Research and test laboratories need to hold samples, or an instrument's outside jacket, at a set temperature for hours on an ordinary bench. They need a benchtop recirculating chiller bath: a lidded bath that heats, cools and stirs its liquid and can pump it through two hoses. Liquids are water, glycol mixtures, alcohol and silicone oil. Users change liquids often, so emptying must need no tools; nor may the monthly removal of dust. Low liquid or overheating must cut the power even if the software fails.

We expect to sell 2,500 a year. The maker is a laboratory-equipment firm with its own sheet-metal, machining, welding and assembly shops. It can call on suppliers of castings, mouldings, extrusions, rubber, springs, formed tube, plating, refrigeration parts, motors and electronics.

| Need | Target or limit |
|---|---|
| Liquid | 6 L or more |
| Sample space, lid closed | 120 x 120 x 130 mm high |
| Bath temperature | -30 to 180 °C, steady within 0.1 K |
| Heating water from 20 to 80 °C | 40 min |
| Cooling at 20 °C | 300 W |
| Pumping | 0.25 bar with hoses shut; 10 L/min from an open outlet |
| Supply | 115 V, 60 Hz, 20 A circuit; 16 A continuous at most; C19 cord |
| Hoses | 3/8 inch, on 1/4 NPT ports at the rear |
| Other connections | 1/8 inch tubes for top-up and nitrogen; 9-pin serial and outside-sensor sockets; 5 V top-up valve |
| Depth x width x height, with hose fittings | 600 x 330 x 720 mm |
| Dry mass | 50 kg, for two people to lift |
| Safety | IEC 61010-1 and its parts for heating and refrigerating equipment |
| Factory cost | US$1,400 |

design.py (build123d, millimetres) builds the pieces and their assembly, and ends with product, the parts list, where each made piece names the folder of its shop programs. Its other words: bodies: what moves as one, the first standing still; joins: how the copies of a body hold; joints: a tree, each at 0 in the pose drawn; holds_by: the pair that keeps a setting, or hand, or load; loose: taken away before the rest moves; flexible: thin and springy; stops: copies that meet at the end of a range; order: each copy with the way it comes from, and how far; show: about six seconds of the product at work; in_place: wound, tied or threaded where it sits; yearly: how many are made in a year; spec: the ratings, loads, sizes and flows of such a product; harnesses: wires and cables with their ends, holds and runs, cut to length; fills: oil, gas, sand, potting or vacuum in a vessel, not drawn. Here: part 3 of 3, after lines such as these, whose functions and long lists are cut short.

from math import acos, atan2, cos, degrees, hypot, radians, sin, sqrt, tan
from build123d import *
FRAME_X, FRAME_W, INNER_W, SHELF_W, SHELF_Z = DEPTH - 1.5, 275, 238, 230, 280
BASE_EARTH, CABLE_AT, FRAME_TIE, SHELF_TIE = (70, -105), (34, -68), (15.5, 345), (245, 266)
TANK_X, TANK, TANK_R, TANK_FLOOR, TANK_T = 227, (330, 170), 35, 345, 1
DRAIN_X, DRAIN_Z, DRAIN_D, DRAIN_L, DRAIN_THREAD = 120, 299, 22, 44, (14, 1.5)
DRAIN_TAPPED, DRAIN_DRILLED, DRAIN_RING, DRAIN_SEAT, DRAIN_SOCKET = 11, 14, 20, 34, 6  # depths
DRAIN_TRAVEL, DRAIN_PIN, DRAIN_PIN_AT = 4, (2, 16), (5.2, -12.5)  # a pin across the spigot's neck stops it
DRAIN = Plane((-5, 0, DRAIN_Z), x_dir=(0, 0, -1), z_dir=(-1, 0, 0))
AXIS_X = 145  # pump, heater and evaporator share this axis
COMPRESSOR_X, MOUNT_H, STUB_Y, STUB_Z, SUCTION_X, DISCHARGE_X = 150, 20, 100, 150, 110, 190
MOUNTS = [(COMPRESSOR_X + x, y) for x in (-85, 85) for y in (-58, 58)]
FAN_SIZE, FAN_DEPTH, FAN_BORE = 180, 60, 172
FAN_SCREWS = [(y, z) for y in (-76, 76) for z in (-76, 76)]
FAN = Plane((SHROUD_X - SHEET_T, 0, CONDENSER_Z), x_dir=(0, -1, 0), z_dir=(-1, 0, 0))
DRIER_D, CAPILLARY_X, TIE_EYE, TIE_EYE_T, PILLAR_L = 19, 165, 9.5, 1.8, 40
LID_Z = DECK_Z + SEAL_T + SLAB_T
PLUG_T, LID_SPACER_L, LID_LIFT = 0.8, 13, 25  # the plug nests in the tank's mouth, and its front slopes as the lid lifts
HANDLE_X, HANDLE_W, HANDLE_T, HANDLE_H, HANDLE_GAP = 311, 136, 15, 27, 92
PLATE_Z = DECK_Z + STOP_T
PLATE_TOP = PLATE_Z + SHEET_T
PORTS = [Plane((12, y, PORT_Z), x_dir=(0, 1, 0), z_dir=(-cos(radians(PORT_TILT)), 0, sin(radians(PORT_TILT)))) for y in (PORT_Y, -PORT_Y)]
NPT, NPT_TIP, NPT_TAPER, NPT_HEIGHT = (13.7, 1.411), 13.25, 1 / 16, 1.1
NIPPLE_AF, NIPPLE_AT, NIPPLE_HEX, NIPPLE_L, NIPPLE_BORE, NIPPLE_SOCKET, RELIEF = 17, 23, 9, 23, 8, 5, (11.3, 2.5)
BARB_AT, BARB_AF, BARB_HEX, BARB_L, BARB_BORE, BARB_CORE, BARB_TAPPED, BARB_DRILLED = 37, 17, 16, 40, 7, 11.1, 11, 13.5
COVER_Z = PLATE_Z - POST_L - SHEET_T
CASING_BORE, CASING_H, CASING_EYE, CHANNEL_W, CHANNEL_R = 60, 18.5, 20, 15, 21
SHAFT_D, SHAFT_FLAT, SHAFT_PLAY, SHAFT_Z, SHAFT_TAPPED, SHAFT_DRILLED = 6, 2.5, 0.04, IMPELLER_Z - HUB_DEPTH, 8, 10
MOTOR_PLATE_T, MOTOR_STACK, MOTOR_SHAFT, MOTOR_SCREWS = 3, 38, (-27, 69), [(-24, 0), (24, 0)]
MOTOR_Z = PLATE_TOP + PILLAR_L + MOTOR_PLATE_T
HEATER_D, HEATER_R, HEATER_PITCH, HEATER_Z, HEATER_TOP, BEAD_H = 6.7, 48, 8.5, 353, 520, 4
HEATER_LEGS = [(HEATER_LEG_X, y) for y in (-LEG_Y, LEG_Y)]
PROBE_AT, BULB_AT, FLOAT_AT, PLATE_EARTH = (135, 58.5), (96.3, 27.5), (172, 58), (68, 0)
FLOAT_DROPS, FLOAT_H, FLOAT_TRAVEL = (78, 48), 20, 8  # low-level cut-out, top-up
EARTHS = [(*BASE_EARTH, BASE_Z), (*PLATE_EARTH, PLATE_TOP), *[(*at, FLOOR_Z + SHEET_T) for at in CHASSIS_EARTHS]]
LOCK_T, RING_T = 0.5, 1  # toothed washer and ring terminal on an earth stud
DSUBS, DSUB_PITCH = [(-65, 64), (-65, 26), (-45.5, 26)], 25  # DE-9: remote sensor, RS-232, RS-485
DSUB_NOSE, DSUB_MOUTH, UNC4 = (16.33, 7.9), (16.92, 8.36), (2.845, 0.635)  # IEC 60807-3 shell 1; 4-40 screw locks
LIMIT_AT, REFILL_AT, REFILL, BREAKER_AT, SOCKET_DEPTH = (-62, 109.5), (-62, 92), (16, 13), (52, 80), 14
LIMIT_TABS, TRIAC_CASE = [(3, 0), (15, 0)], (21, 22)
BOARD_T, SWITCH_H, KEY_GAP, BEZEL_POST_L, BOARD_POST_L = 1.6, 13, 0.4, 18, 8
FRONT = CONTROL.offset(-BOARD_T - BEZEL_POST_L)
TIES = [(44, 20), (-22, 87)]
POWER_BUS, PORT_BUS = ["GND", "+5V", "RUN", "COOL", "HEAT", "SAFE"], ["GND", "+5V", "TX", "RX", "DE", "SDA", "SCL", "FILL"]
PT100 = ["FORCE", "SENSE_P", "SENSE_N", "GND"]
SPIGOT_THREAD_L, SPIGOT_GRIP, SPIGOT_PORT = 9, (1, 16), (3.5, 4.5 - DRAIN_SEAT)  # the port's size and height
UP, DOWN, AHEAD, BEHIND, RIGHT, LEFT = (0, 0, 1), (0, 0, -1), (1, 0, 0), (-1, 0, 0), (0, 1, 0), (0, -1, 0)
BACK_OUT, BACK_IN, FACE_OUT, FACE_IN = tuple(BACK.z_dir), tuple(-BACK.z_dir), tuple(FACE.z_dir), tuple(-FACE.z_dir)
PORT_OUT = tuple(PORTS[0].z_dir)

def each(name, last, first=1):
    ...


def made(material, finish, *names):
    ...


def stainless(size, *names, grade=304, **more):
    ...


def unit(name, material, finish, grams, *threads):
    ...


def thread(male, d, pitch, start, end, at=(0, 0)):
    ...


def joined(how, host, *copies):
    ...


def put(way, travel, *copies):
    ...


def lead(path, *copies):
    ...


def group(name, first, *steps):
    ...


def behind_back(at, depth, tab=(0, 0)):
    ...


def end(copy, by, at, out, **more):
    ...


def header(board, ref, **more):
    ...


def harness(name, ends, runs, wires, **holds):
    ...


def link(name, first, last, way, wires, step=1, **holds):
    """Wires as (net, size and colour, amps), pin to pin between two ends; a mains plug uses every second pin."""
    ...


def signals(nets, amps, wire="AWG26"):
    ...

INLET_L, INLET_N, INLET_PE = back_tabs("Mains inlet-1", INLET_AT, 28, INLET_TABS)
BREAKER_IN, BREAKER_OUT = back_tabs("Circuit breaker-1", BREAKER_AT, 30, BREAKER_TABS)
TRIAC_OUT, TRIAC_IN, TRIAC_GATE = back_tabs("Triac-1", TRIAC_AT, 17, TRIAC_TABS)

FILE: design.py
LIMIT_ENDS = end("Limit thermostat-1", "spade 6.3", behind_back(LIMIT_AT, 37, (9, 0)), BACK_IN, row=LEFT, pitch=LIMIT_TABS[1][0] - LIMIT_TABS[0][0])
HEATER_N, HEATER_L = [end(f"Terminal tab-{k}", "spade 6.3", (*at, HEATER_TOP + BEAD_H + 6), UP) for k, at in enumerate(HEATER_LEGS, 1)]
BASE_PE, PLATE_PE, BOND_PE, MAIN_PE = [end(f"Earth stud-{k}", "ring M4", (x, y, z + LOCK_T), out, row=UP)
                                       for k, ((x, y, z), out) in enumerate(zip(EARTHS, (BEHIND, RIGHT, RIGHT, LEFT)), 1)]
LOW_TIE, HIGH_TIE = [{"tie": "Chassis-1", "at": tuple(FRONT.from_local_coords((*at, -3.2))), "along": RIGHT} for at in TIES]
HEAD_PLUG = {"by": "Mega-Fit 2x2", "at": (*CABLE_AT, 462)}
HARNESSES = [
    link("Inlet lead", INLET_L, BREAKER_IN, [52, (80, -46, 578)], [("MAINS_L", "AWG14 silicone brown", 15.4)]),
    link("Earth lead", INLET_PE, MAIN_PE, [68], [("PE", "AWG14 silicone green-yellow")]),
    link("Heater lead", TRIAC_OUT, HEATER_L, [48], [("HEATER", "AWG16 silicone red", 9.6)]),
    harness("Mains", {"board": header("Power", "J1"), "breaker": BREAKER_OUT, "inlet": INLET_N, "triac": TRIAC_IN, "gate": TRIAC_GATE, "heater": HEATER_N},
            [["board", 58, "breaker"], ["board", 85, (98, -68, 585), "inlet"], ["board", 135, (95, -40, 590), "triac"], ["board", 145, (92, -40, 600), "gate"],
             ["board", 105, (98, -45, 580), "heater"]],
            [["L", "board.1", "breaker.1", "AWG14 silicone brown", 15.4], ["GATE", "board.2", "gate.1", "AWG16 silicone white", 0.1],
             ["HEAT_L", "board.3", "triac.1", "AWG16 silicone black", 9.6], ["N", "board.4", "inlet.1", "AWG14 silicone blue", 15.4],
             ["N", "board.6", "heater.1", "AWG16 silicone blue", 9.6]]),
    harness("Head lead", {"board": header("Power", "J2"), "chassis": BOND_PE, "plate": PLATE_PE, "plug": HEAD_PLUG | {"out": UP, "mates": "Cabinet.plug", "fitted_in_place": True}},
            [["board", 145, (76, -80, 590), "top"], ["chassis", 185, (60, 20, 575), "top"], ["chassis", 80, "plate"], {"via": ["top", 54, "plug"], "cover": "sleeve"}],
            [["COOL_L", "board.1", "plug.1", "AWG16 silicone brown", 4.8], ["N", "board.3", "plug.2", "AWG16 silicone blue", 4.8],
             ["PE", "chassis.1", "plug.3", "AWG16 silicone green-yellow"], ["PE", "chassis.1", "plate.1", "AWG16 silicone green-yellow"]],
            top={"at": (*CABLE_AT, 528), "along": DOWN}),
    # its slack lets the plug come up through the deck when the head is lifted
    harness("Cabinet", {"plug": HEAD_PLUG | {"out": DOWN, "mates": "Head lead.plug"}, "base": BASE_PE,
                        "compressor": end("Compressor-1", "screw", (COMPRESSOR_X - 15, -92, 173), UP, row=AHEAD, pitch=6)},
            [{"via": ["plug", 200, (14, -25, 405), "tie", 125, (*CABLE_AT, SHELF_Z), "bottom"], "cover": "sleeve"}, ["bottom", 140, "compressor"], ["bottom", 270, "base"]],
            [["COOL_L", "plug.1", "compressor.1", "AWG16 silicone brown", 4.8], ["N", "plug.2", "compressor.2", "AWG16 silicone blue", 4.8],
             ["PE", "plug.3", "base.1", "AWG16 silicone green-yellow"], ["PE", "base.1", "compressor.3", "AWG16 silicone green-yellow"]],
            bottom={"at": (*CABLE_AT, 245), "along": DOWN},
            tie={"tie": "Rear frame-1", "at": (FRAME_TIE[0], 5.2 - INNER_W / 2, FRAME_TIE[1]), "along": DOWN}),
    link("Fan leads", end("Fan frame-1", "lead", (320, -FAN_SIZE / 2, 215), LEFT), end("Compressor-1", "screw", (COMPRESSOR_X + 15, -92, 173), UP, row=AHEAD, pitch=6),
         [115, "tie", 145], [("COOL_L", "AWG16 brown", 0.4), ("N", "AWG16 blue", 0.4)],
         tie={"tie": "Shelf-1", "at": (SHELF_TIE[0], 3.6 - SHELF_W / 2, SHELF_TIE[1]), "along": BEHIND}),
    link("Pump leads", header("Power", "J3", keyed="red housing"), end("Pump motor-1", "lead", (AXIS_X - 17.5, 47, MOTOR_Z + 15), BEHIND), [150, (107, -30, 565)],
         [("PUMP_L", "AWG20 brown", 0.9), ("N", "AWG20 blue", 0.9)], step=2),
    link("Power bus", header("Power", "J4"), header("Control", "J1"), [75], signals(POWER_BUS, 0.6)),
    link("Port bus", header("Control", "J2"), header("Port", "J1"), [160], signals(PORT_BUS, 0.4)),
    link("Probe leads", header("Control", "J3"), end("Probe-1", "lead", (*PROBE_AT, PLATE_TOP + 12), UP), [115], signals(PT100, 0.01, "AWG26 PTFE")),
    harness("Float leads", {"stem": end("Float switch-1", "lead", (*FLOAT_AT, PLATE_Z + 10), UP), "power": header("Power", "J5"), "control": header("Control", "J4")},
            [["power", 115, "tie", 60, "stem"], ["control", 105, "stem"]],
            [["LIMIT", "power.1", "stem.1", "AWG26 PTFE black", 0.3], ["SAFE", "power.2", "stem.2", "AWG26 PTFE red", 0.3],
             ["LEVEL", "control.1", "stem.3", "AWG26 PTFE orange", 0.01], ["GND", "control.2", "stem.4", "AWG26 PTFE yellow", 0.01]], tie=LOW_TIE),
    link("Limit leads", header("Power", "J6"), LIMIT_ENDS, [110, "tie", 150], [("+5V", "AWG24 red", 0.3), ("LIMIT", "AWG24 white", 0.3)], tie=HIGH_TIE),
]

FAN_NAME = "mains axial fan 180 x 180 x 60, 115 V 40 W, 500 m3/h"
MOTOR_NAME = "shaded-pole motor 115 V 60 W, frame 61, stack 38, 3000 rpm anticlockwise from above, double 6 mm shaft with flats, thermal cut-out"
HEATER_NAME = "coiled tubular immersion heater 115 V 1100 W, unheated legs, glands M10"
TRIAC_NAME = "isolated triac 25 A 400 V, TO-3 flange, 6.3 mm tabs"
FLOAT_NAME = "stainless two-point float level switch M8 x 1, reed contacts 0.5 A, -40 to 200 C, PTFE leads"
LIMIT_NAME = "capillary limit thermostat 30-220 C, safety cut-out with push reset, bush M10, phial 5 x 65 on a stem with gland M8x1"
DRAIN_OPEN = 360 * DRAIN_TRAVEL / DRAIN_THREAD[1]

product = {
    "name": "Benchtop refrigerated bath circulator",
    "yearly": 2500,
    "pieces": {
        **made("steel DC01", "#e9ecf3 paint", "Base", "Rear frame", "Front frame", "Shelf", "Side panel", "Rear panel"),
        **made("galvanised steel DX51D", "zinc steel", "End plate", "Shroud"),
        **made("stainless steel 304", "stainless steel", "Deck", "Tank", "Drain tube", "Drain body", "Evaporator", "Lid skin", "Lid plug", "Mounting plate", "Riser",
               "Port tube", "Nipple", "Refill tube", "Nitrogen tube", "Cable tube", "Coupling", "Pump shaft", "Pump post", "Pump cover", "Motor plate"),
        **made("copper", "copper", "Hairpin", "Return bend", "Discharge line", "Liquid line", "Capillary", "Suction line"),
        **made("brass C360", "brass", "Reducer"),
        **made("aluminium 3003-H14", "aluminium", "Fin pack"),
        **made("aluminium 5052-H32", "aluminium", "Chassis"),
        **made("ABS", "#b4bac4 plastic", "Front panel"),
        **made("PC-ABS V0", "#dcdee2 plastic", "Hood", "Bezel"),
        **made("PBT-GF30 V0", "#dcdee2 plastic", "Tray"),  # it lies just above the hot port tubes
        **made("melamine", "#dcdee2 plastic", "Handle"),
        **made("PPS-GF40", "black plastic", "Drain spigot", "Impeller", "Pump casing", "Motor fan"),
        **made("foam", "grey foam", "Insulation"),  # rigid closed-cell polyisocyanurate of the 200 C grade
        **made("foam", "grey foam", "Lid slab", "Gasket"),  # closed-cell silicone sponge
        **made("rubber FKM", "dark grey rubber", "Lid liner"),
        **made("PET", "#c9ccd6 plastic", "Overlay"),
        **made("acrylic", "#1c1416 translucent plastic", "Display window"),
        **made("FR4", "green", "Power board", "Control board", "Port board"),
        **stainless("ISO7045 M4x8", "Side screw", "Rear screw", "Fan screw", "Plate screw", "Post screw", "Standoff screw", "Tie screw"),
        **stainless("ISO7045 M4x12", "Casing screw", "Tray screw"),
        **stainless("ISO7045 M4x45", "Motor screw"),
        **stainless("ISO7045 M3x6", "Board screw", "Bezel screw"),
        **stainless("ISO7045 M3x8", "Hub screw"),
        **stainless("ISO7045 M3x10", "Back screw"),
        **stainless("ISO7045 M3x20", "Handle screw"),
        **stainless("ISO10511 M3", "Back nut"),
        **stainless("TAPPING 2.9x9.5", "Hood screw"),
        **stainless("TAPPING 4.2x9.5", "Shroud screw", "Condenser screw"),
        **stainless("ISO4017 M6x40", "Compressor bolt"),
        **stainless("ISO4026 M4x5", "Set screw"),  # with a locking patch
        **stainless("ISO4032 M4", "Earth nut"),
        **stainless("ISO4035 M8x1", "Sensor nut"),
        "Gland nut": unit("thin panel nut M10x1, hexagon 14, 3 thick, brass", "brass", "brass", 2.4, thread(False, 10, 1, 0, 3)),
        # clinch parts are hardened, to bite into stainless sheet
        **stainless("CLINCH M4", "Side nut", "Rear nut", "Plate nut", "Motor nut", "Tie nut", grade=420),
        **stainless("CLINCH M6", "Base nut", "Mount nut", grade=420),
        **stainless("STUD M4x12", "Earth stud", grade=420),
        **stainless("STANDOFF M4x16", "Tray standoff", grade=420),
        **stainless("STANDOFF M3x8", "Board standoff", grade=420),
        "Insert": {"bought": "INSERT M3x6"},
        "Drain O-ring": {"bought": "ORING 10x2", "material": "rubber FKM, low-temperature grade"},
        **stainless("toothed lock washer M4, DIN 6797 A", "Earth washer", "Side washer", "Fan washer", grams=0.14),  # the side washers earth the coated wrapper
        **stainless("spring lock washer M3, DIN 127 B, 3.1 x 6.2 x 0.8", "Hub washer", grams=0.11),
        **stainless("spring lock washer M4, DIN 127 B, 4.1 x 7.6 x 0.9", "Motor washer", "Post washer", "Standoff washer", grams=0.18),
        **stainless("spring lock washer M6, DIN 127 B, 6.1 x 11.8 x 1.6", "Mount washer", grams=0.83),
        **stainless("shim ring 4 x 8 x 1, DIN 988", "Gasket stop", grams=0.3),
        **stainless("large washer M6, ISO 7093, 6.4 x 18 x 1.6", "Stop washer", grams=2.8),
        **stainless("spacer sleeve 6.4 x 9 x 28 for a compressor grommet", "Mount sleeve", grams=7),
        **stainless("round spacer M3 x 13, bore 3.2, outside 6", "Lid spacer", grams=2),
        **stainless("slotted spring pin ISO 8752 2 x 16, heavy duty", "Drain pin", grams=0.25),  # without its slot
        **stainless("locking wire 0.8", "Phial tie", grams=0.2),  # without its twisted ends
        "Vapour washer": unit("ptfe washer M6, 6.4 x 12 x 1.6", "PTFE", "white plastic", 0.3),  # lies loose round the shaft and covers its hole
        "Handle insert": unit("knurled press-in insert for thermosets M3 x 6", "brass", "brass", 0.28, thread(False, 3, 0.5, 0, -6)),
        "Hot label": unit("hot-surface warning label, triangle 12 x 0.2, printed aluminium, silicone adhesive to 200 C", "aluminium", "#f2c200 paint", 0.03),
        **{name: unit("cable tie with an eye for M4, 3.6 wide", "pa66", "natural white nylon", 0.8) | {"flexible": True} for name in ("Drier tie", "Capillary tie")},
        "Deck stud": unit("weld stud M4 x 10, ISO 13918 PT, stainless", "stainless steel 304", "stainless steel", 1, thread(True, 4, 0.7, 2, 10)),
        "Deck nut": unit("serrated flange nut M4, class 8, zinc plated", "steel, class 8", "zinc steel", 1.5, thread(False, 4, 0.7, 0, 4.6)),
        "Ball stud": unit("ball stud 5.6 with thread-forming shank 4 x 8", "steel", "zinc steel", 2, thread(True, 4, -1.8, 0, 8)),
        **{name: unit("brass hexagon pillar M4 x 40, stud 8, tapped 10", "brass", "brass", 14,
                      thread(True, 4, 0.7, 0, -8), thread(False, 4, 0.7, PILLAR_L, PILLAR_L - 10)) for name in ("Motor standoff", "Tie standoff")},
        "Bezel standoff": unit("brass hexagon pillar M3 x 18, stud 6, tapped 6", "brass", "brass", 4,
                               thread(True, 3, 0.5, 0, -6), thread(False, 3, 0.5, BEZEL_POST_L, BEZEL_POST_L - 6)),
        "Jack screw": unit("D-sub jack screw 4-40 UNC", "brass", "nickel", 1, thread(True, *UNC4, 0, -6), thread(False, *UNC4, 4.5, 1)),
        "Limit nut": unit("round dress nut M10 x 0.75", "brass", "chrome", 1.5, thread(False, 10, 0.75, 0, 5)),
        # the steel plates and studs of the feet are drawn as one with their rubber
        "Foot": unit("rubber foot with stud 25 x 15, M6 x 18, 27 kg", "rubber", "black rubber", 16, thread(True, 6, 1, 0, 18)),
        "Compressor mount": unit("compressor mounting grommet 30 x 27 for a 16 mm hole, bore 11", "rubber", "black rubber", 14),
        "Catch grommet": unit("rubber grommet for an 8 mm hole, 8 x 5, 1.5 mm panel", "rubber", "black rubber", 0.5) | {"flexible": True},
        "Cable grommet": unit("rubber grommet for a 14 mm hole, 14 x 10, 1.5 mm panel", "rubber", "black rubber", 1.1) | {"flexible": True},
        "Compressor": unit("hermetic low-temperature compressor R404A 115 V 430 W, 10 cm3, with starter and overload cut-out", "mild steel S235", "black paint", 10500),
        "Hose barb": unit("brass hose barb, 1/4 NPT female, for 3/8 inch hose", "brass", "brass", 26, thread(False, *NPT, 0, BARB_TAPPED)),
        "Suction sleeve": unit("silicone sponge pipe insulation, bore 10, wall 9, 680 long", "foam", "grey foam", 90),
        "Feed sleeve": unit("silicone sponge pipe insulation, bore 10, wall 9, 50 long", "foam", "grey foam", 7),
        "Filter drier": unit("copper filter drier 19 x 100, sockets 8 and 2", "copper", "copper", 35),
        "Accumulator": unit("copper suction accumulator 35 x 100, horizontal, with standpipe, sockets 9.5 and 8", "copper", "copper", 125),
        "Fan frame": unit(FAN_NAME, "aluminium", "black paint", 1300, *[thread(False, 4, 0.7, 0, 12, at) for at in FAN_SCREWS]),
        "Fan rotor": unit(FAN_NAME, "steel", "black paint", 400),
        "Pump motor": unit(MOTOR_NAME, "electrical steel", "grey steel", 1250),
        "Motor shaft": unit(MOTOR_NAME, "steel", "steel", 18, thread(False, 3, 0.5, MOTOR_SHAFT[1], MOTOR_SHAFT[1] - SHAFT_TAPPED)),
        "Heater": unit(HEATER_NAME, "stainless steel 316", "stainless steel", 350,
                       *[thread(True, 10, 1, PLATE_Z, PLATE_Z + 10, at) for at in HEATER_LEGS]),
        "Terminal bead": unit(HEATER_NAME, "ceramic", "white", 0.3),
        "Terminal tab": unit(HEATER_NAME, "steel, nickel-plated", "nickel", 0.4),
        "Probe": unit("temperature probe Pt100 class A, 3 x 115, M8x1, -50 to 250 C, four PTFE leads", "stainless steel 316", "stainless steel", 15, thread(True, 8, 1, 0, -9)),
        "Limit sensor": unit(LIMIT_NAME, "stainless steel 316", "stainless steel", 20, thread(True, 8, 1, 0, -9)),
        "Limit thermostat": unit(LIMIT_NAME, "phenolic plastic", "nickel", 50, thread(True, 10, 0.75, 0, 7)),
        "Limit capillary": unit(LIMIT_NAME, "copper", "copper", 2),
        "Limit knob": unit(LIMIT_NAME, "phenolic plastic", "black plastic", 1),
        "Float switch": unit(FLOAT_NAME, "stainless steel 316", "stainless steel", 20, thread(True, 8, 1, 0, 10)),
        "Float": unit(FLOAT_NAME, "stainless steel 316", "stainless steel", 5),
        # the metal tabs of inlet, triac, breaker and thermostat are drawn as one with their cases
        "Mains inlet": unit("IEC appliance inlet C20, 20 A 125 V, rear flange, 6.3 mm tabs", "PA6 V0", "black plastic", 20),
        "Triac flange": unit(TRIAC_NAME, "copper", "nickel", 15),
        "Triac": unit(TRIAC_NAME, "epoxy plastic", "black plastic", 5),
        "Circuit breaker": unit("snap-in thermal circuit breaker 20 A 250 V, push to reset", "PA6 V0", "dark grey plastic", 12),
        "Sensor socket": unit("D-sub DE-9 male connector, tall board mount", "steel", "nickel", 8, *[thread(False, *UNC4, 0, -7, (0, s * DSUB_PITCH / 2)) for s in (-1, 1)]),
        "Serial socket": unit("D-sub DE-9 female connector, tall board mount", "steel", "dark grey plastic", 8, *[thread(False, *UNC4, 0, -7, (0, s * DSUB_PITCH / 2)) for s in (-1, 1)]),
        "Refill socket": unit("modular jack 6P4C, upright board mount", "PBT-GF30 V0", "black plastic", 3),
    },
    "bodies": {
        "cabinet": ["Base-1"],
        "lid": ["Lid skin-1", "Lid slab-1", "Lid liner-1", "Lid plug-1", "Hot label-1", "Handle-1", *each("Handle insert", 2), *each("Lid spacer", 2), *each("Handle screw", 2)],
        "pump": ["Motor shaft-1", "Motor fan-1", "Coupling-1", "Pump shaft-1", "Impeller-1", *each("Set screw", 2), *each("Hub washer", 2), *each("Hub screw", 2)],
        "fan": ["Fan rotor-1"], "spigot": ["Drain spigot-1"], "knob": ["Limit knob-1"], "float": ["Float-1"], "upper float": ["Float-2"],
    },
    "joins": [
        # spot welds
        *joined("weld", "Rear frame-1", "Base-1", "Shelf-1"), *joined("weld", "Front frame-1", "Base-1", "Shelf-1"),
        *joined("weld", "Rear panel-1", *each("Side panel", 2)), *joined("weld", "Mounting plate-1", "Riser-1"),
        # TIG welds, tacks and stud welds; the tubes are welded all round in the tank and the plate
        *joined("weld", "Deck-1", "Tank-1", *each("Deck stud", 4)), *joined("weld", "Tank-1", "Evaporator-1", "Drain tube-1"),
        *joined("weld", "Drain tube-1", "Drain body-1"), *[[f"Nipple-{k}", f"Port tube-{k}", "weld"] for k in (1, 2)],
        *joined("weld", "Mounting plate-1", *each("Port tube", 2), "Refill tube-1", "Nitrogen tube-1", "Cable tube-1"),
        *joined("weld", "Riser-1", *each("Port tube", 2), "Refill tube-1", "Nitrogen tube-1"),
        # silver brazed by torch; the lines are brazed together once the bath stands on its shelf, with heat-stop paste at the foam
        *joined("solder", "Discharge line-1", "Compressor-1", "Hairpin-6"), *joined("solder", "Liquid line-1", "Hairpin-1", "Filter drier-1"),
        *joined("solder", "Capillary-1", "Filter drier-1", "Reducer-1", "Suction line-1"), *joined("solder", "Evaporator-1", "Reducer-1", "Accumulator-1"),
        *joined("solder", "Suction line-1", "Compressor-1", "Accumulator-1"), *[[f"Return bend-{k}", f"Hairpin-{k + n}", "solder"] for k in range(1, 6) for n in (0, 1)],
        # the hairpins are expanded into the collars and end plates, not crimped
        *[join for host in ("Fin pack-1", *each("End plate", 2)) for join in joined("crimp", host, *each("Hairpin", 6))],
        # clinch parts; the inserts are knurled and set hot
        *joined("press", "Base-1", *each("Base nut", 4), *each("Side nut", 4), *each("Mount nut", 4), *each("Tie nut", 2), "Earth stud-1"),
        *joined("press", "Rear frame-1", "Rear nut-1"), *joined("press", "Shelf-1", "Rear nut-2"), *joined("press", "Deck-1", *each("Plate nut", 4)),
        *joined("press", "Mounting plate-1", *each("Tray standoff", 3), *each("Motor nut", 4), "Earth stud-2"),
        *joined("press", "Chassis-1", *each("Board standoff", 4), *each("Earth stud", 4, 3)), *joined("press", "Bezel-1", *each("Insert", 4)),
        *joined("press", "Handle-1", *each("Handle insert", 2)), *joined("press", "Drain body-1", "Drain pin-1"),
        *joined("snap", "Compressor-1", *each("Compressor mount", 4)), *joined("rests", "Base-1", *each("Compressor mount", 4)),
        *joined("snap", "Front frame-1", *each("Catch grommet", 4)), *[[f"Ball stud-{k}", f"Catch grommet-{k}", "snap"] for k in range(1, 5)],
        *joined("snap", "Shelf-1", "Cable grommet-1"), *joined("snap", "Chassis-1", "Circuit breaker-1"),
        *joined("tie", "Filter drier-1", "Drier tie-1"), *joined("tie", "Capillary-1", "Capillary tie-1"),
        *joined("tie", "Heater-1", "Phial tie-1"), *joined("tie", "Limit sensor-1", "Phial tie-1"),
        *[["Insulation-1", f"{name}-1", "overmould"] for name in ("Tank", "Drain tube", "Drain body", "Evaporator", "Accumulator")],
        # silicone adhesive on sleeves, lid and warning labels; adhesive film on the bezel
        *joined("glue", "Insulation-1", "Suction sleeve-1", "Feed sleeve-1"),
        *joined("glue", "Lid slab-1", "Lid skin-1", "Lid liner-1"), *joined("glue", "Bezel-1", "Display window-1", "Overlay-1"),
        *joined("glue", "Lid skin-1", "Hot label-1"), *joined("glue", "Deck-1", *each("Hot label", 3, 2)), *joined("glue", "Mounting plate-1", *each("Hot label", 5, 4)),
        ["Triac-1", "Triac flange-1", "glue"],  # potted by its maker
        *joined("solder", "Port board-1", "Sensor socket-1", *each("Serial socket", 2), "Refill socket-1"),
    ],

    "joints": [
        # the lid lies on the deck with its plug in the tank, and is lifted off forward
        {"name": "lid", "type": "slide", "on": "cabinet", "moves": "lid", "at": (HANDLE_X, 0, LID_Z), "axis": (cos(radians(LID_LIFT)), 0, sin(radians(LID_LIFT))), "range": [0, 170], "loose": True},
        {"name": "pump", "type": "hinge", "on": "cabinet", "moves": "pump", "at": (AXIS_X, 0, MOTOR_Z), "axis": UP},
        {"name": "fan", "type": "hinge", "on": "cabinet", "moves": "fan", "at": tuple(FAN.offset(FAN_DEPTH / 2).origin), "axis": AHEAD},
        {"name": "drain", "type": "screw", "on": "cabinet", "moves": "spigot", "at": tuple(DRAIN.origin), "axis": BEHIND, "pitch": DRAIN_THREAD[1],
         "range": [0, DRAIN_OPEN], "holds_by": ["Drain O-ring-1", "Drain spigot-1"]},
        {"name": "limit", "type": "hinge", "on": "cabinet", "moves": "knob", "at": behind_back(LIMIT_AT, 0), "axis": BACK_IN, "range": [0, 270],
         "holds_by": ["Limit thermostat-1", "Limit knob-1"]},
        *[{"name": name, "type": "slide", "on": "cabinet", "moves": body, "at": (*FLOAT_AT, PLATE_Z - drop), "axis": UP, "range": [0, FLOAT_TRAVEL], "holds_by": "load"}
          for name, body, drop in zip(("level", "top-up"), ("float", "upper float"), FLOAT_DROPS)],
    ],
    "stops": [{"joint": "drain", "at": 0, "between": ["Drain spigot-1", "Drain body-1"]},
              {"joint": "drain", "at": DRAIN_OPEN, "between": ["Drain spigot-1", "Drain pin-1"]},
              *[{"joint": name, "at": at, "between": [copy, "Float switch-1"]} for name, copy in zip(("level", "top-up"), each("Float", 2)) for at in (0, FLOAT_TRAVEL)]],
    "harnesses": HARNESSES,
    "order": [
        {"put": ["Base-1"]}, put(UP, 10, *each("Base nut", 4), *each("Side nut", 4)), put(DOWN, 14, "Earth stud-1", *each("Mount nut", 4), *each("Tie nut", 2)),
        group("rear", ["Rear frame-1"], put(AHEAD, 10, "Rear nut-1")), group("shelf", ["Shelf-1"], put(AHEAD, 10, "Rear nut-2")),
        put(UP, 30, "@rear"), put(AHEAD, 30, "@shelf"), put(AHEAD, 30, "Front frame-1"),
        put(DOWN, 25, *each("Foot", 4)), lead([(0, 0, 30), (0, 60, 0)], *each("Tie standoff", 2)), put(UP, 10, "Cable grommet-1"),
        *[put(AHEAD, 10, grommet) for grommet in each("Catch grommet", 4)],
        group("fan", ["Shroud-1"], put(BEHIND, 20, "Fan frame-1", "Fan rotor-1"), put(AHEAD, 5, *each("Fan washer", 4)), put(AHEAD, 15, *each("Fan screw", 4))),
        group("condenser", ["Fin pack-1"], put(RIGHT, 10, "End plate-1"), put(LEFT, 10, "End plate-2"), put(LEFT, 230, *each("Hairpin", 6)),
              put(RIGHT, 20, *each("Return bend", 5)), put(BEHIND, 100, "@fan"), put(BEHIND, 15, *each("Shroud screw", 4))),
        lead([(-30, 0, 0), (0, -300, 0)], "@condenser"), put(AHEAD, 15, *each("Condenser screw", 4)),
        group("compressor", ["Compressor-1"], put(DOWN, 10, *each("Compressor mount", 4))), lead([(0, 0, 20), (0, -260, 0)], "@compressor"),
        *[lead([(0, 0, 45), (0, 2 * y, 0)], f"{name}-{k}") for name in ("Mount sleeve", "Stop washer", "Mount washer", "Compressor bolt") for k, (_, y) in enumerate(MOUNTS, 1)],
        put(RIGHT, 15, "Liquid line-1"), put(BEHIND, 12, "Filter drier-1"), lead([(-10, 0, 0), (0, 170, 0)], "Capillary-1"),
        lead([(0, 10, 0), (12, 0, 0), (0, 230, 0)], "Suction line-1"), put(RIGHT, 150, "Discharge line-1"),
        group("bath", ["Deck-1"], put(DOWN, 20, *each("Deck stud", 4), *each("Plate nut", 4)), put(DOWN, 20, "Tank-1"), put(UP, 270, "Evaporator-1"),
              put(DOWN, 10, "Drain tube-1"), put(BEHIND, 10, "Drain body-1"), put(DOWN, 15, "Accumulator-1", "Reducer-1"), put(DOWN, 230, "Insulation-1"),
              put(BEHIND, 25, "Drain O-ring-1"), put(BEHIND, 40, "Drain spigot-1"), put(RIGHT, 25, "Drain pin-1")),
        put(UP, 270, "@bath"),
        # the sleeves are slit, closed round the brazed lines and glued
        lead([(0, 0, -2), (-25, 0, 0), (0, 0, -21), (0, -200, 0)], "Feed sleeve-1"), {"put": ["Suction sleeve-1"], "in_place": "opened"},
        {"put": ["Drier tie-1", "Capillary tie-1"], "in_place": "tied"}, lead([(0, 0, 30), (0, 60, 0)], *each("Tie screw", 2)),
        *[lead([(0, 0, -26), (-30 if k < 3 else 30, 0, 0)], f"Deck nut-{k}") for k in range(1, 5)],
        group("motor", ["Pump motor-1", "Motor shaft-1"], put(DOWN, 15, "Coupling-1"), put(DOWN, 15, "Pump shaft-1"), put(AHEAD, 10, *each("Set screw", 2))),
        group("ports", ["Port board-1"], put(BACK_OUT, 10, "Sensor socket-1", *each("Serial socket", 2), "Refill socket-1")),
        group("bezel", ["Bezel-1"], put(FACE_IN, 10, *each("Insert", 4)), put(FACE_OUT, 5, "Display window-1"), put(FACE_OUT, 5, "Overlay-1"),
              put(FACE_IN, 30, "Control board-1"), put(FACE_IN, 10, *each("Bezel standoff", 4))),
        group("chassis", ["Chassis-1"], put(DOWN, 15, *each("Board standoff", 4), *each("Earth stud", 4, 3)), put(DOWN, 20, "Tray-1"),
              put(FACE_OUT, 30, "@bezel"), put(FACE_IN, 10, *each("Bezel screw", 4)),
              put(BACK_IN, 15, "@ports"), put(BACK_OUT, 10, *each("Jack screw", 6)),
              put(BACK_IN, 10, "Mains inlet-1"), put(BACK_IN, 10, "Triac flange-1", "Triac-1"),
              put(BACK_OUT, 40, *each("Back screw", 4), "Circuit breaker-1"), put(BACK_IN, 30, *each("Back nut", 4)),
              put(BACK_IN, 20, "Limit thermostat-1", "Limit knob-1"), put(BACK_OUT, 15, "Limit nut-1"),
              put(UP, 10, "Power board-1"), put(UP, 130, *each("Board screw", 3)), lead([(0, 0, 40), (-20, 0, 0), (0, 0, 90)], "Board screw-4")),
        group("head", ["Mounting plate-1"], put(DOWN, 20, *each("Tray standoff", 3), "Earth stud-2"),
              put(UP, 35, "Cable tube-1"), put(UP, 30, "Riser-1"),
              lead([(-2.4, 0, 3), (-2.6, 0, 5), (-1.4, 0, 9), (0, 0, 80)], *each("Port tube", 2)), put(UP, 100, "Refill tube-1", "Nitrogen tube-1"),
              put(PORT_OUT, 10, *each("Nipple", 2)), put(DOWN, 10, *each("Motor nut", 4), *each("Pump post", 3)),
              put(UP, 5, *each("Post washer", 3)), put(UP, 15, *each("Post screw", 3), "Vapour washer-1"),
              put(UP, 125, "Probe-1"), put(DOWN, 125, "Sensor nut-1"),
              put(DOWN, 20, "Float switch-1", *each("Float", 2)), put(UP, 15, "Sensor nut-3"), put(UP, 15, *each("Motor standoff", 4)),
              put(UP, 40, "@chassis"), put(UP, 140, *each("Tray screw", 3)),
              lead([(0, 0, 25), (-15, 0, 0), (0, 0, 100)], "Motor plate-1"), put(UP, 5, *each("Standoff washer", 4)), put(UP, 15, *each("Standoff screw", 4)),
              # phial and capillary hang on the thermostat, and are led to their place by hand
              put(UP, 150, "Limit sensor-1"), put(DOWN, 150, "Sensor nut-2"), {"put": ["Limit capillary-1"], "in_place": "threaded"},
              put(UP, 240, "@motor"), put(UP, 5, *each("Motor washer", 2)), put(UP, 50, *each("Motor screw", 2)),
              put(UP, 20, "Motor fan-1"), put(UP, 5, "Hub washer-2"), put(UP, 12, "Hub screw-2"),
              put(DOWN, 40, "Pump cover-1"), put(DOWN, 15, "Impeller-1"), put(DOWN, 8, "Hub washer-1"), put(DOWN, 12, "Hub screw-1"),
              put(DOWN, 40, "Pump casing-1"), put(DOWN, 20, *each("Post washer", 6, 4)), put(DOWN, 15, *each("Casing screw", 3)),
              put(DOWN, 150, "Heater-1", *each("Terminal bead", 2), *each("Terminal tab", 2)), put(UP, 40, *each("Gland nut", 2)),
              {"put": ["Phial tie-1"], "in_place": "tied"}),
        put(UP, 10, "Gasket-1"), put(UP, 10, *each("Gasket stop", 4)), put(UP, 170, "@head"),
        lead([(0, 0, 20), (0, -60, 0)], "Earth washer-1"), put(UP, 150, *each("Earth washer", 4, 2)), put(UP, 15, *each("Plate screw", 4)),
        lead([(0, 0, 20), (0, -60, 0)], "Earth nut-1"), put(UP, 150, *each("Earth nut", 4, 2)),
        lead([(-8, 0, 0), (0, 0, 140)], "Hood-1"), put(BACK_OUT, 15, *each("Hood screw", 2)),
        group("wrapper", ["Rear panel-1"], put(AHEAD, 10, *each("Side panel", 2))),
        put(BEHIND, 470, "@wrapper"), put(BEHIND, 12, *each("Rear screw", 2)), put(DOWN, 5, *each("Side washer", 4)), put(DOWN, 10, *each("Side screw", 4)),
        group("front", ["Front panel-1"], put(BEHIND, 12, *each("Ball stud", 4))), put(AHEAD, 40, "@front"),
        put(PORT_OUT, 15, *each("Hose barb", 2)), put(UP, 10, *each("Hot label", 5, 2)),
        group("handle", ["Handle-1"], put(DOWN, 10, *each("Handle insert", 2))),
        group("lid", ["Lid skin-1"], put(UP, 10, "Hot label-1"), put(DOWN, 10, "Lid slab-1"), put(DOWN, 10, "Lid liner-1"), put(UP, 10, "@handle"),
              put(DOWN, 15, *each("Lid spacer", 2)), put(DOWN, 10, "Lid plug-1"), put(DOWN, 25, *each("Handle screw", 2))),
        lead([(0, 0, 4), (25, 0, 0), (0, 0, 40)], "@lid"),
    ],
    "show": [{"move": {"limit": 140}, "seconds": 0.6}, {"light": True, "seconds": 0.6}, {"move": {"lid": 170, "level": FLOAT_TRAVEL, "top-up": FLOAT_TRAVEL}, "seconds": 1.4},
             {"move": {"pump": 2160, "fan": 1800}, "seconds": 2.2, "steady": True}, {"move": {"lid": 0}, "seconds": 1.2}],
    "fills": [{"in": "Tank-1", "of": "water", "litres": 7}],
    "spec": {
        "volts": 115, "watts": 1635, "range_c": [-40, 200], "rpm": 3000, "bar": 0.3, "hot": {"Heater-1": 220},
        "wetted": ["Tank-1", "Evaporator-1", "Heater-1", "Pump casing-1", "Impeller-1", "Pump shaft-1", *each("Port tube", 2), "Drain body-1"],
        "mates": [[f"Nipple-{k}", "1/4 NPT"] for k in (1, 2)],
        "loads": [{"in": "Hairpin-1", "bar": 30}, {"in": "Evaporator-1", "bar": 16}],
        "flows": [{"of": "water", "bar": 0.3, "in": (AXIS_X + 7, 0, COVER_Z - CASING_H + 1), "out": tuple(PORTS[0].offset(BARB_AT + BARB_L - 2).origin), "bore": 6},
                  {"of": "water", "bar": 0.02, "in": (DRAIN_X, 0, TANK_FLOOR - 3), "out": tuple(DRAIN.offset(14).origin), "open": {"drain": 720}, "shut": {"drain": 0}}],
    },
}
product["pieces"]["Nipple"]["threads"] = [thread(True, *NPT, NIPPLE_HEX + RELIEF[1], NIPPLE_L)]
product["pieces"]["Drain body"]["threads"] = [thread(False, *DRAIN_THREAD, 0, -DRAIN_TAPPED)]
product["pieces"]["Drain spigot"]["threads"] = [thread(True, *DRAIN_THREAD, SPIGOT_GRIP[0], -SPIGOT_THREAD_L)]
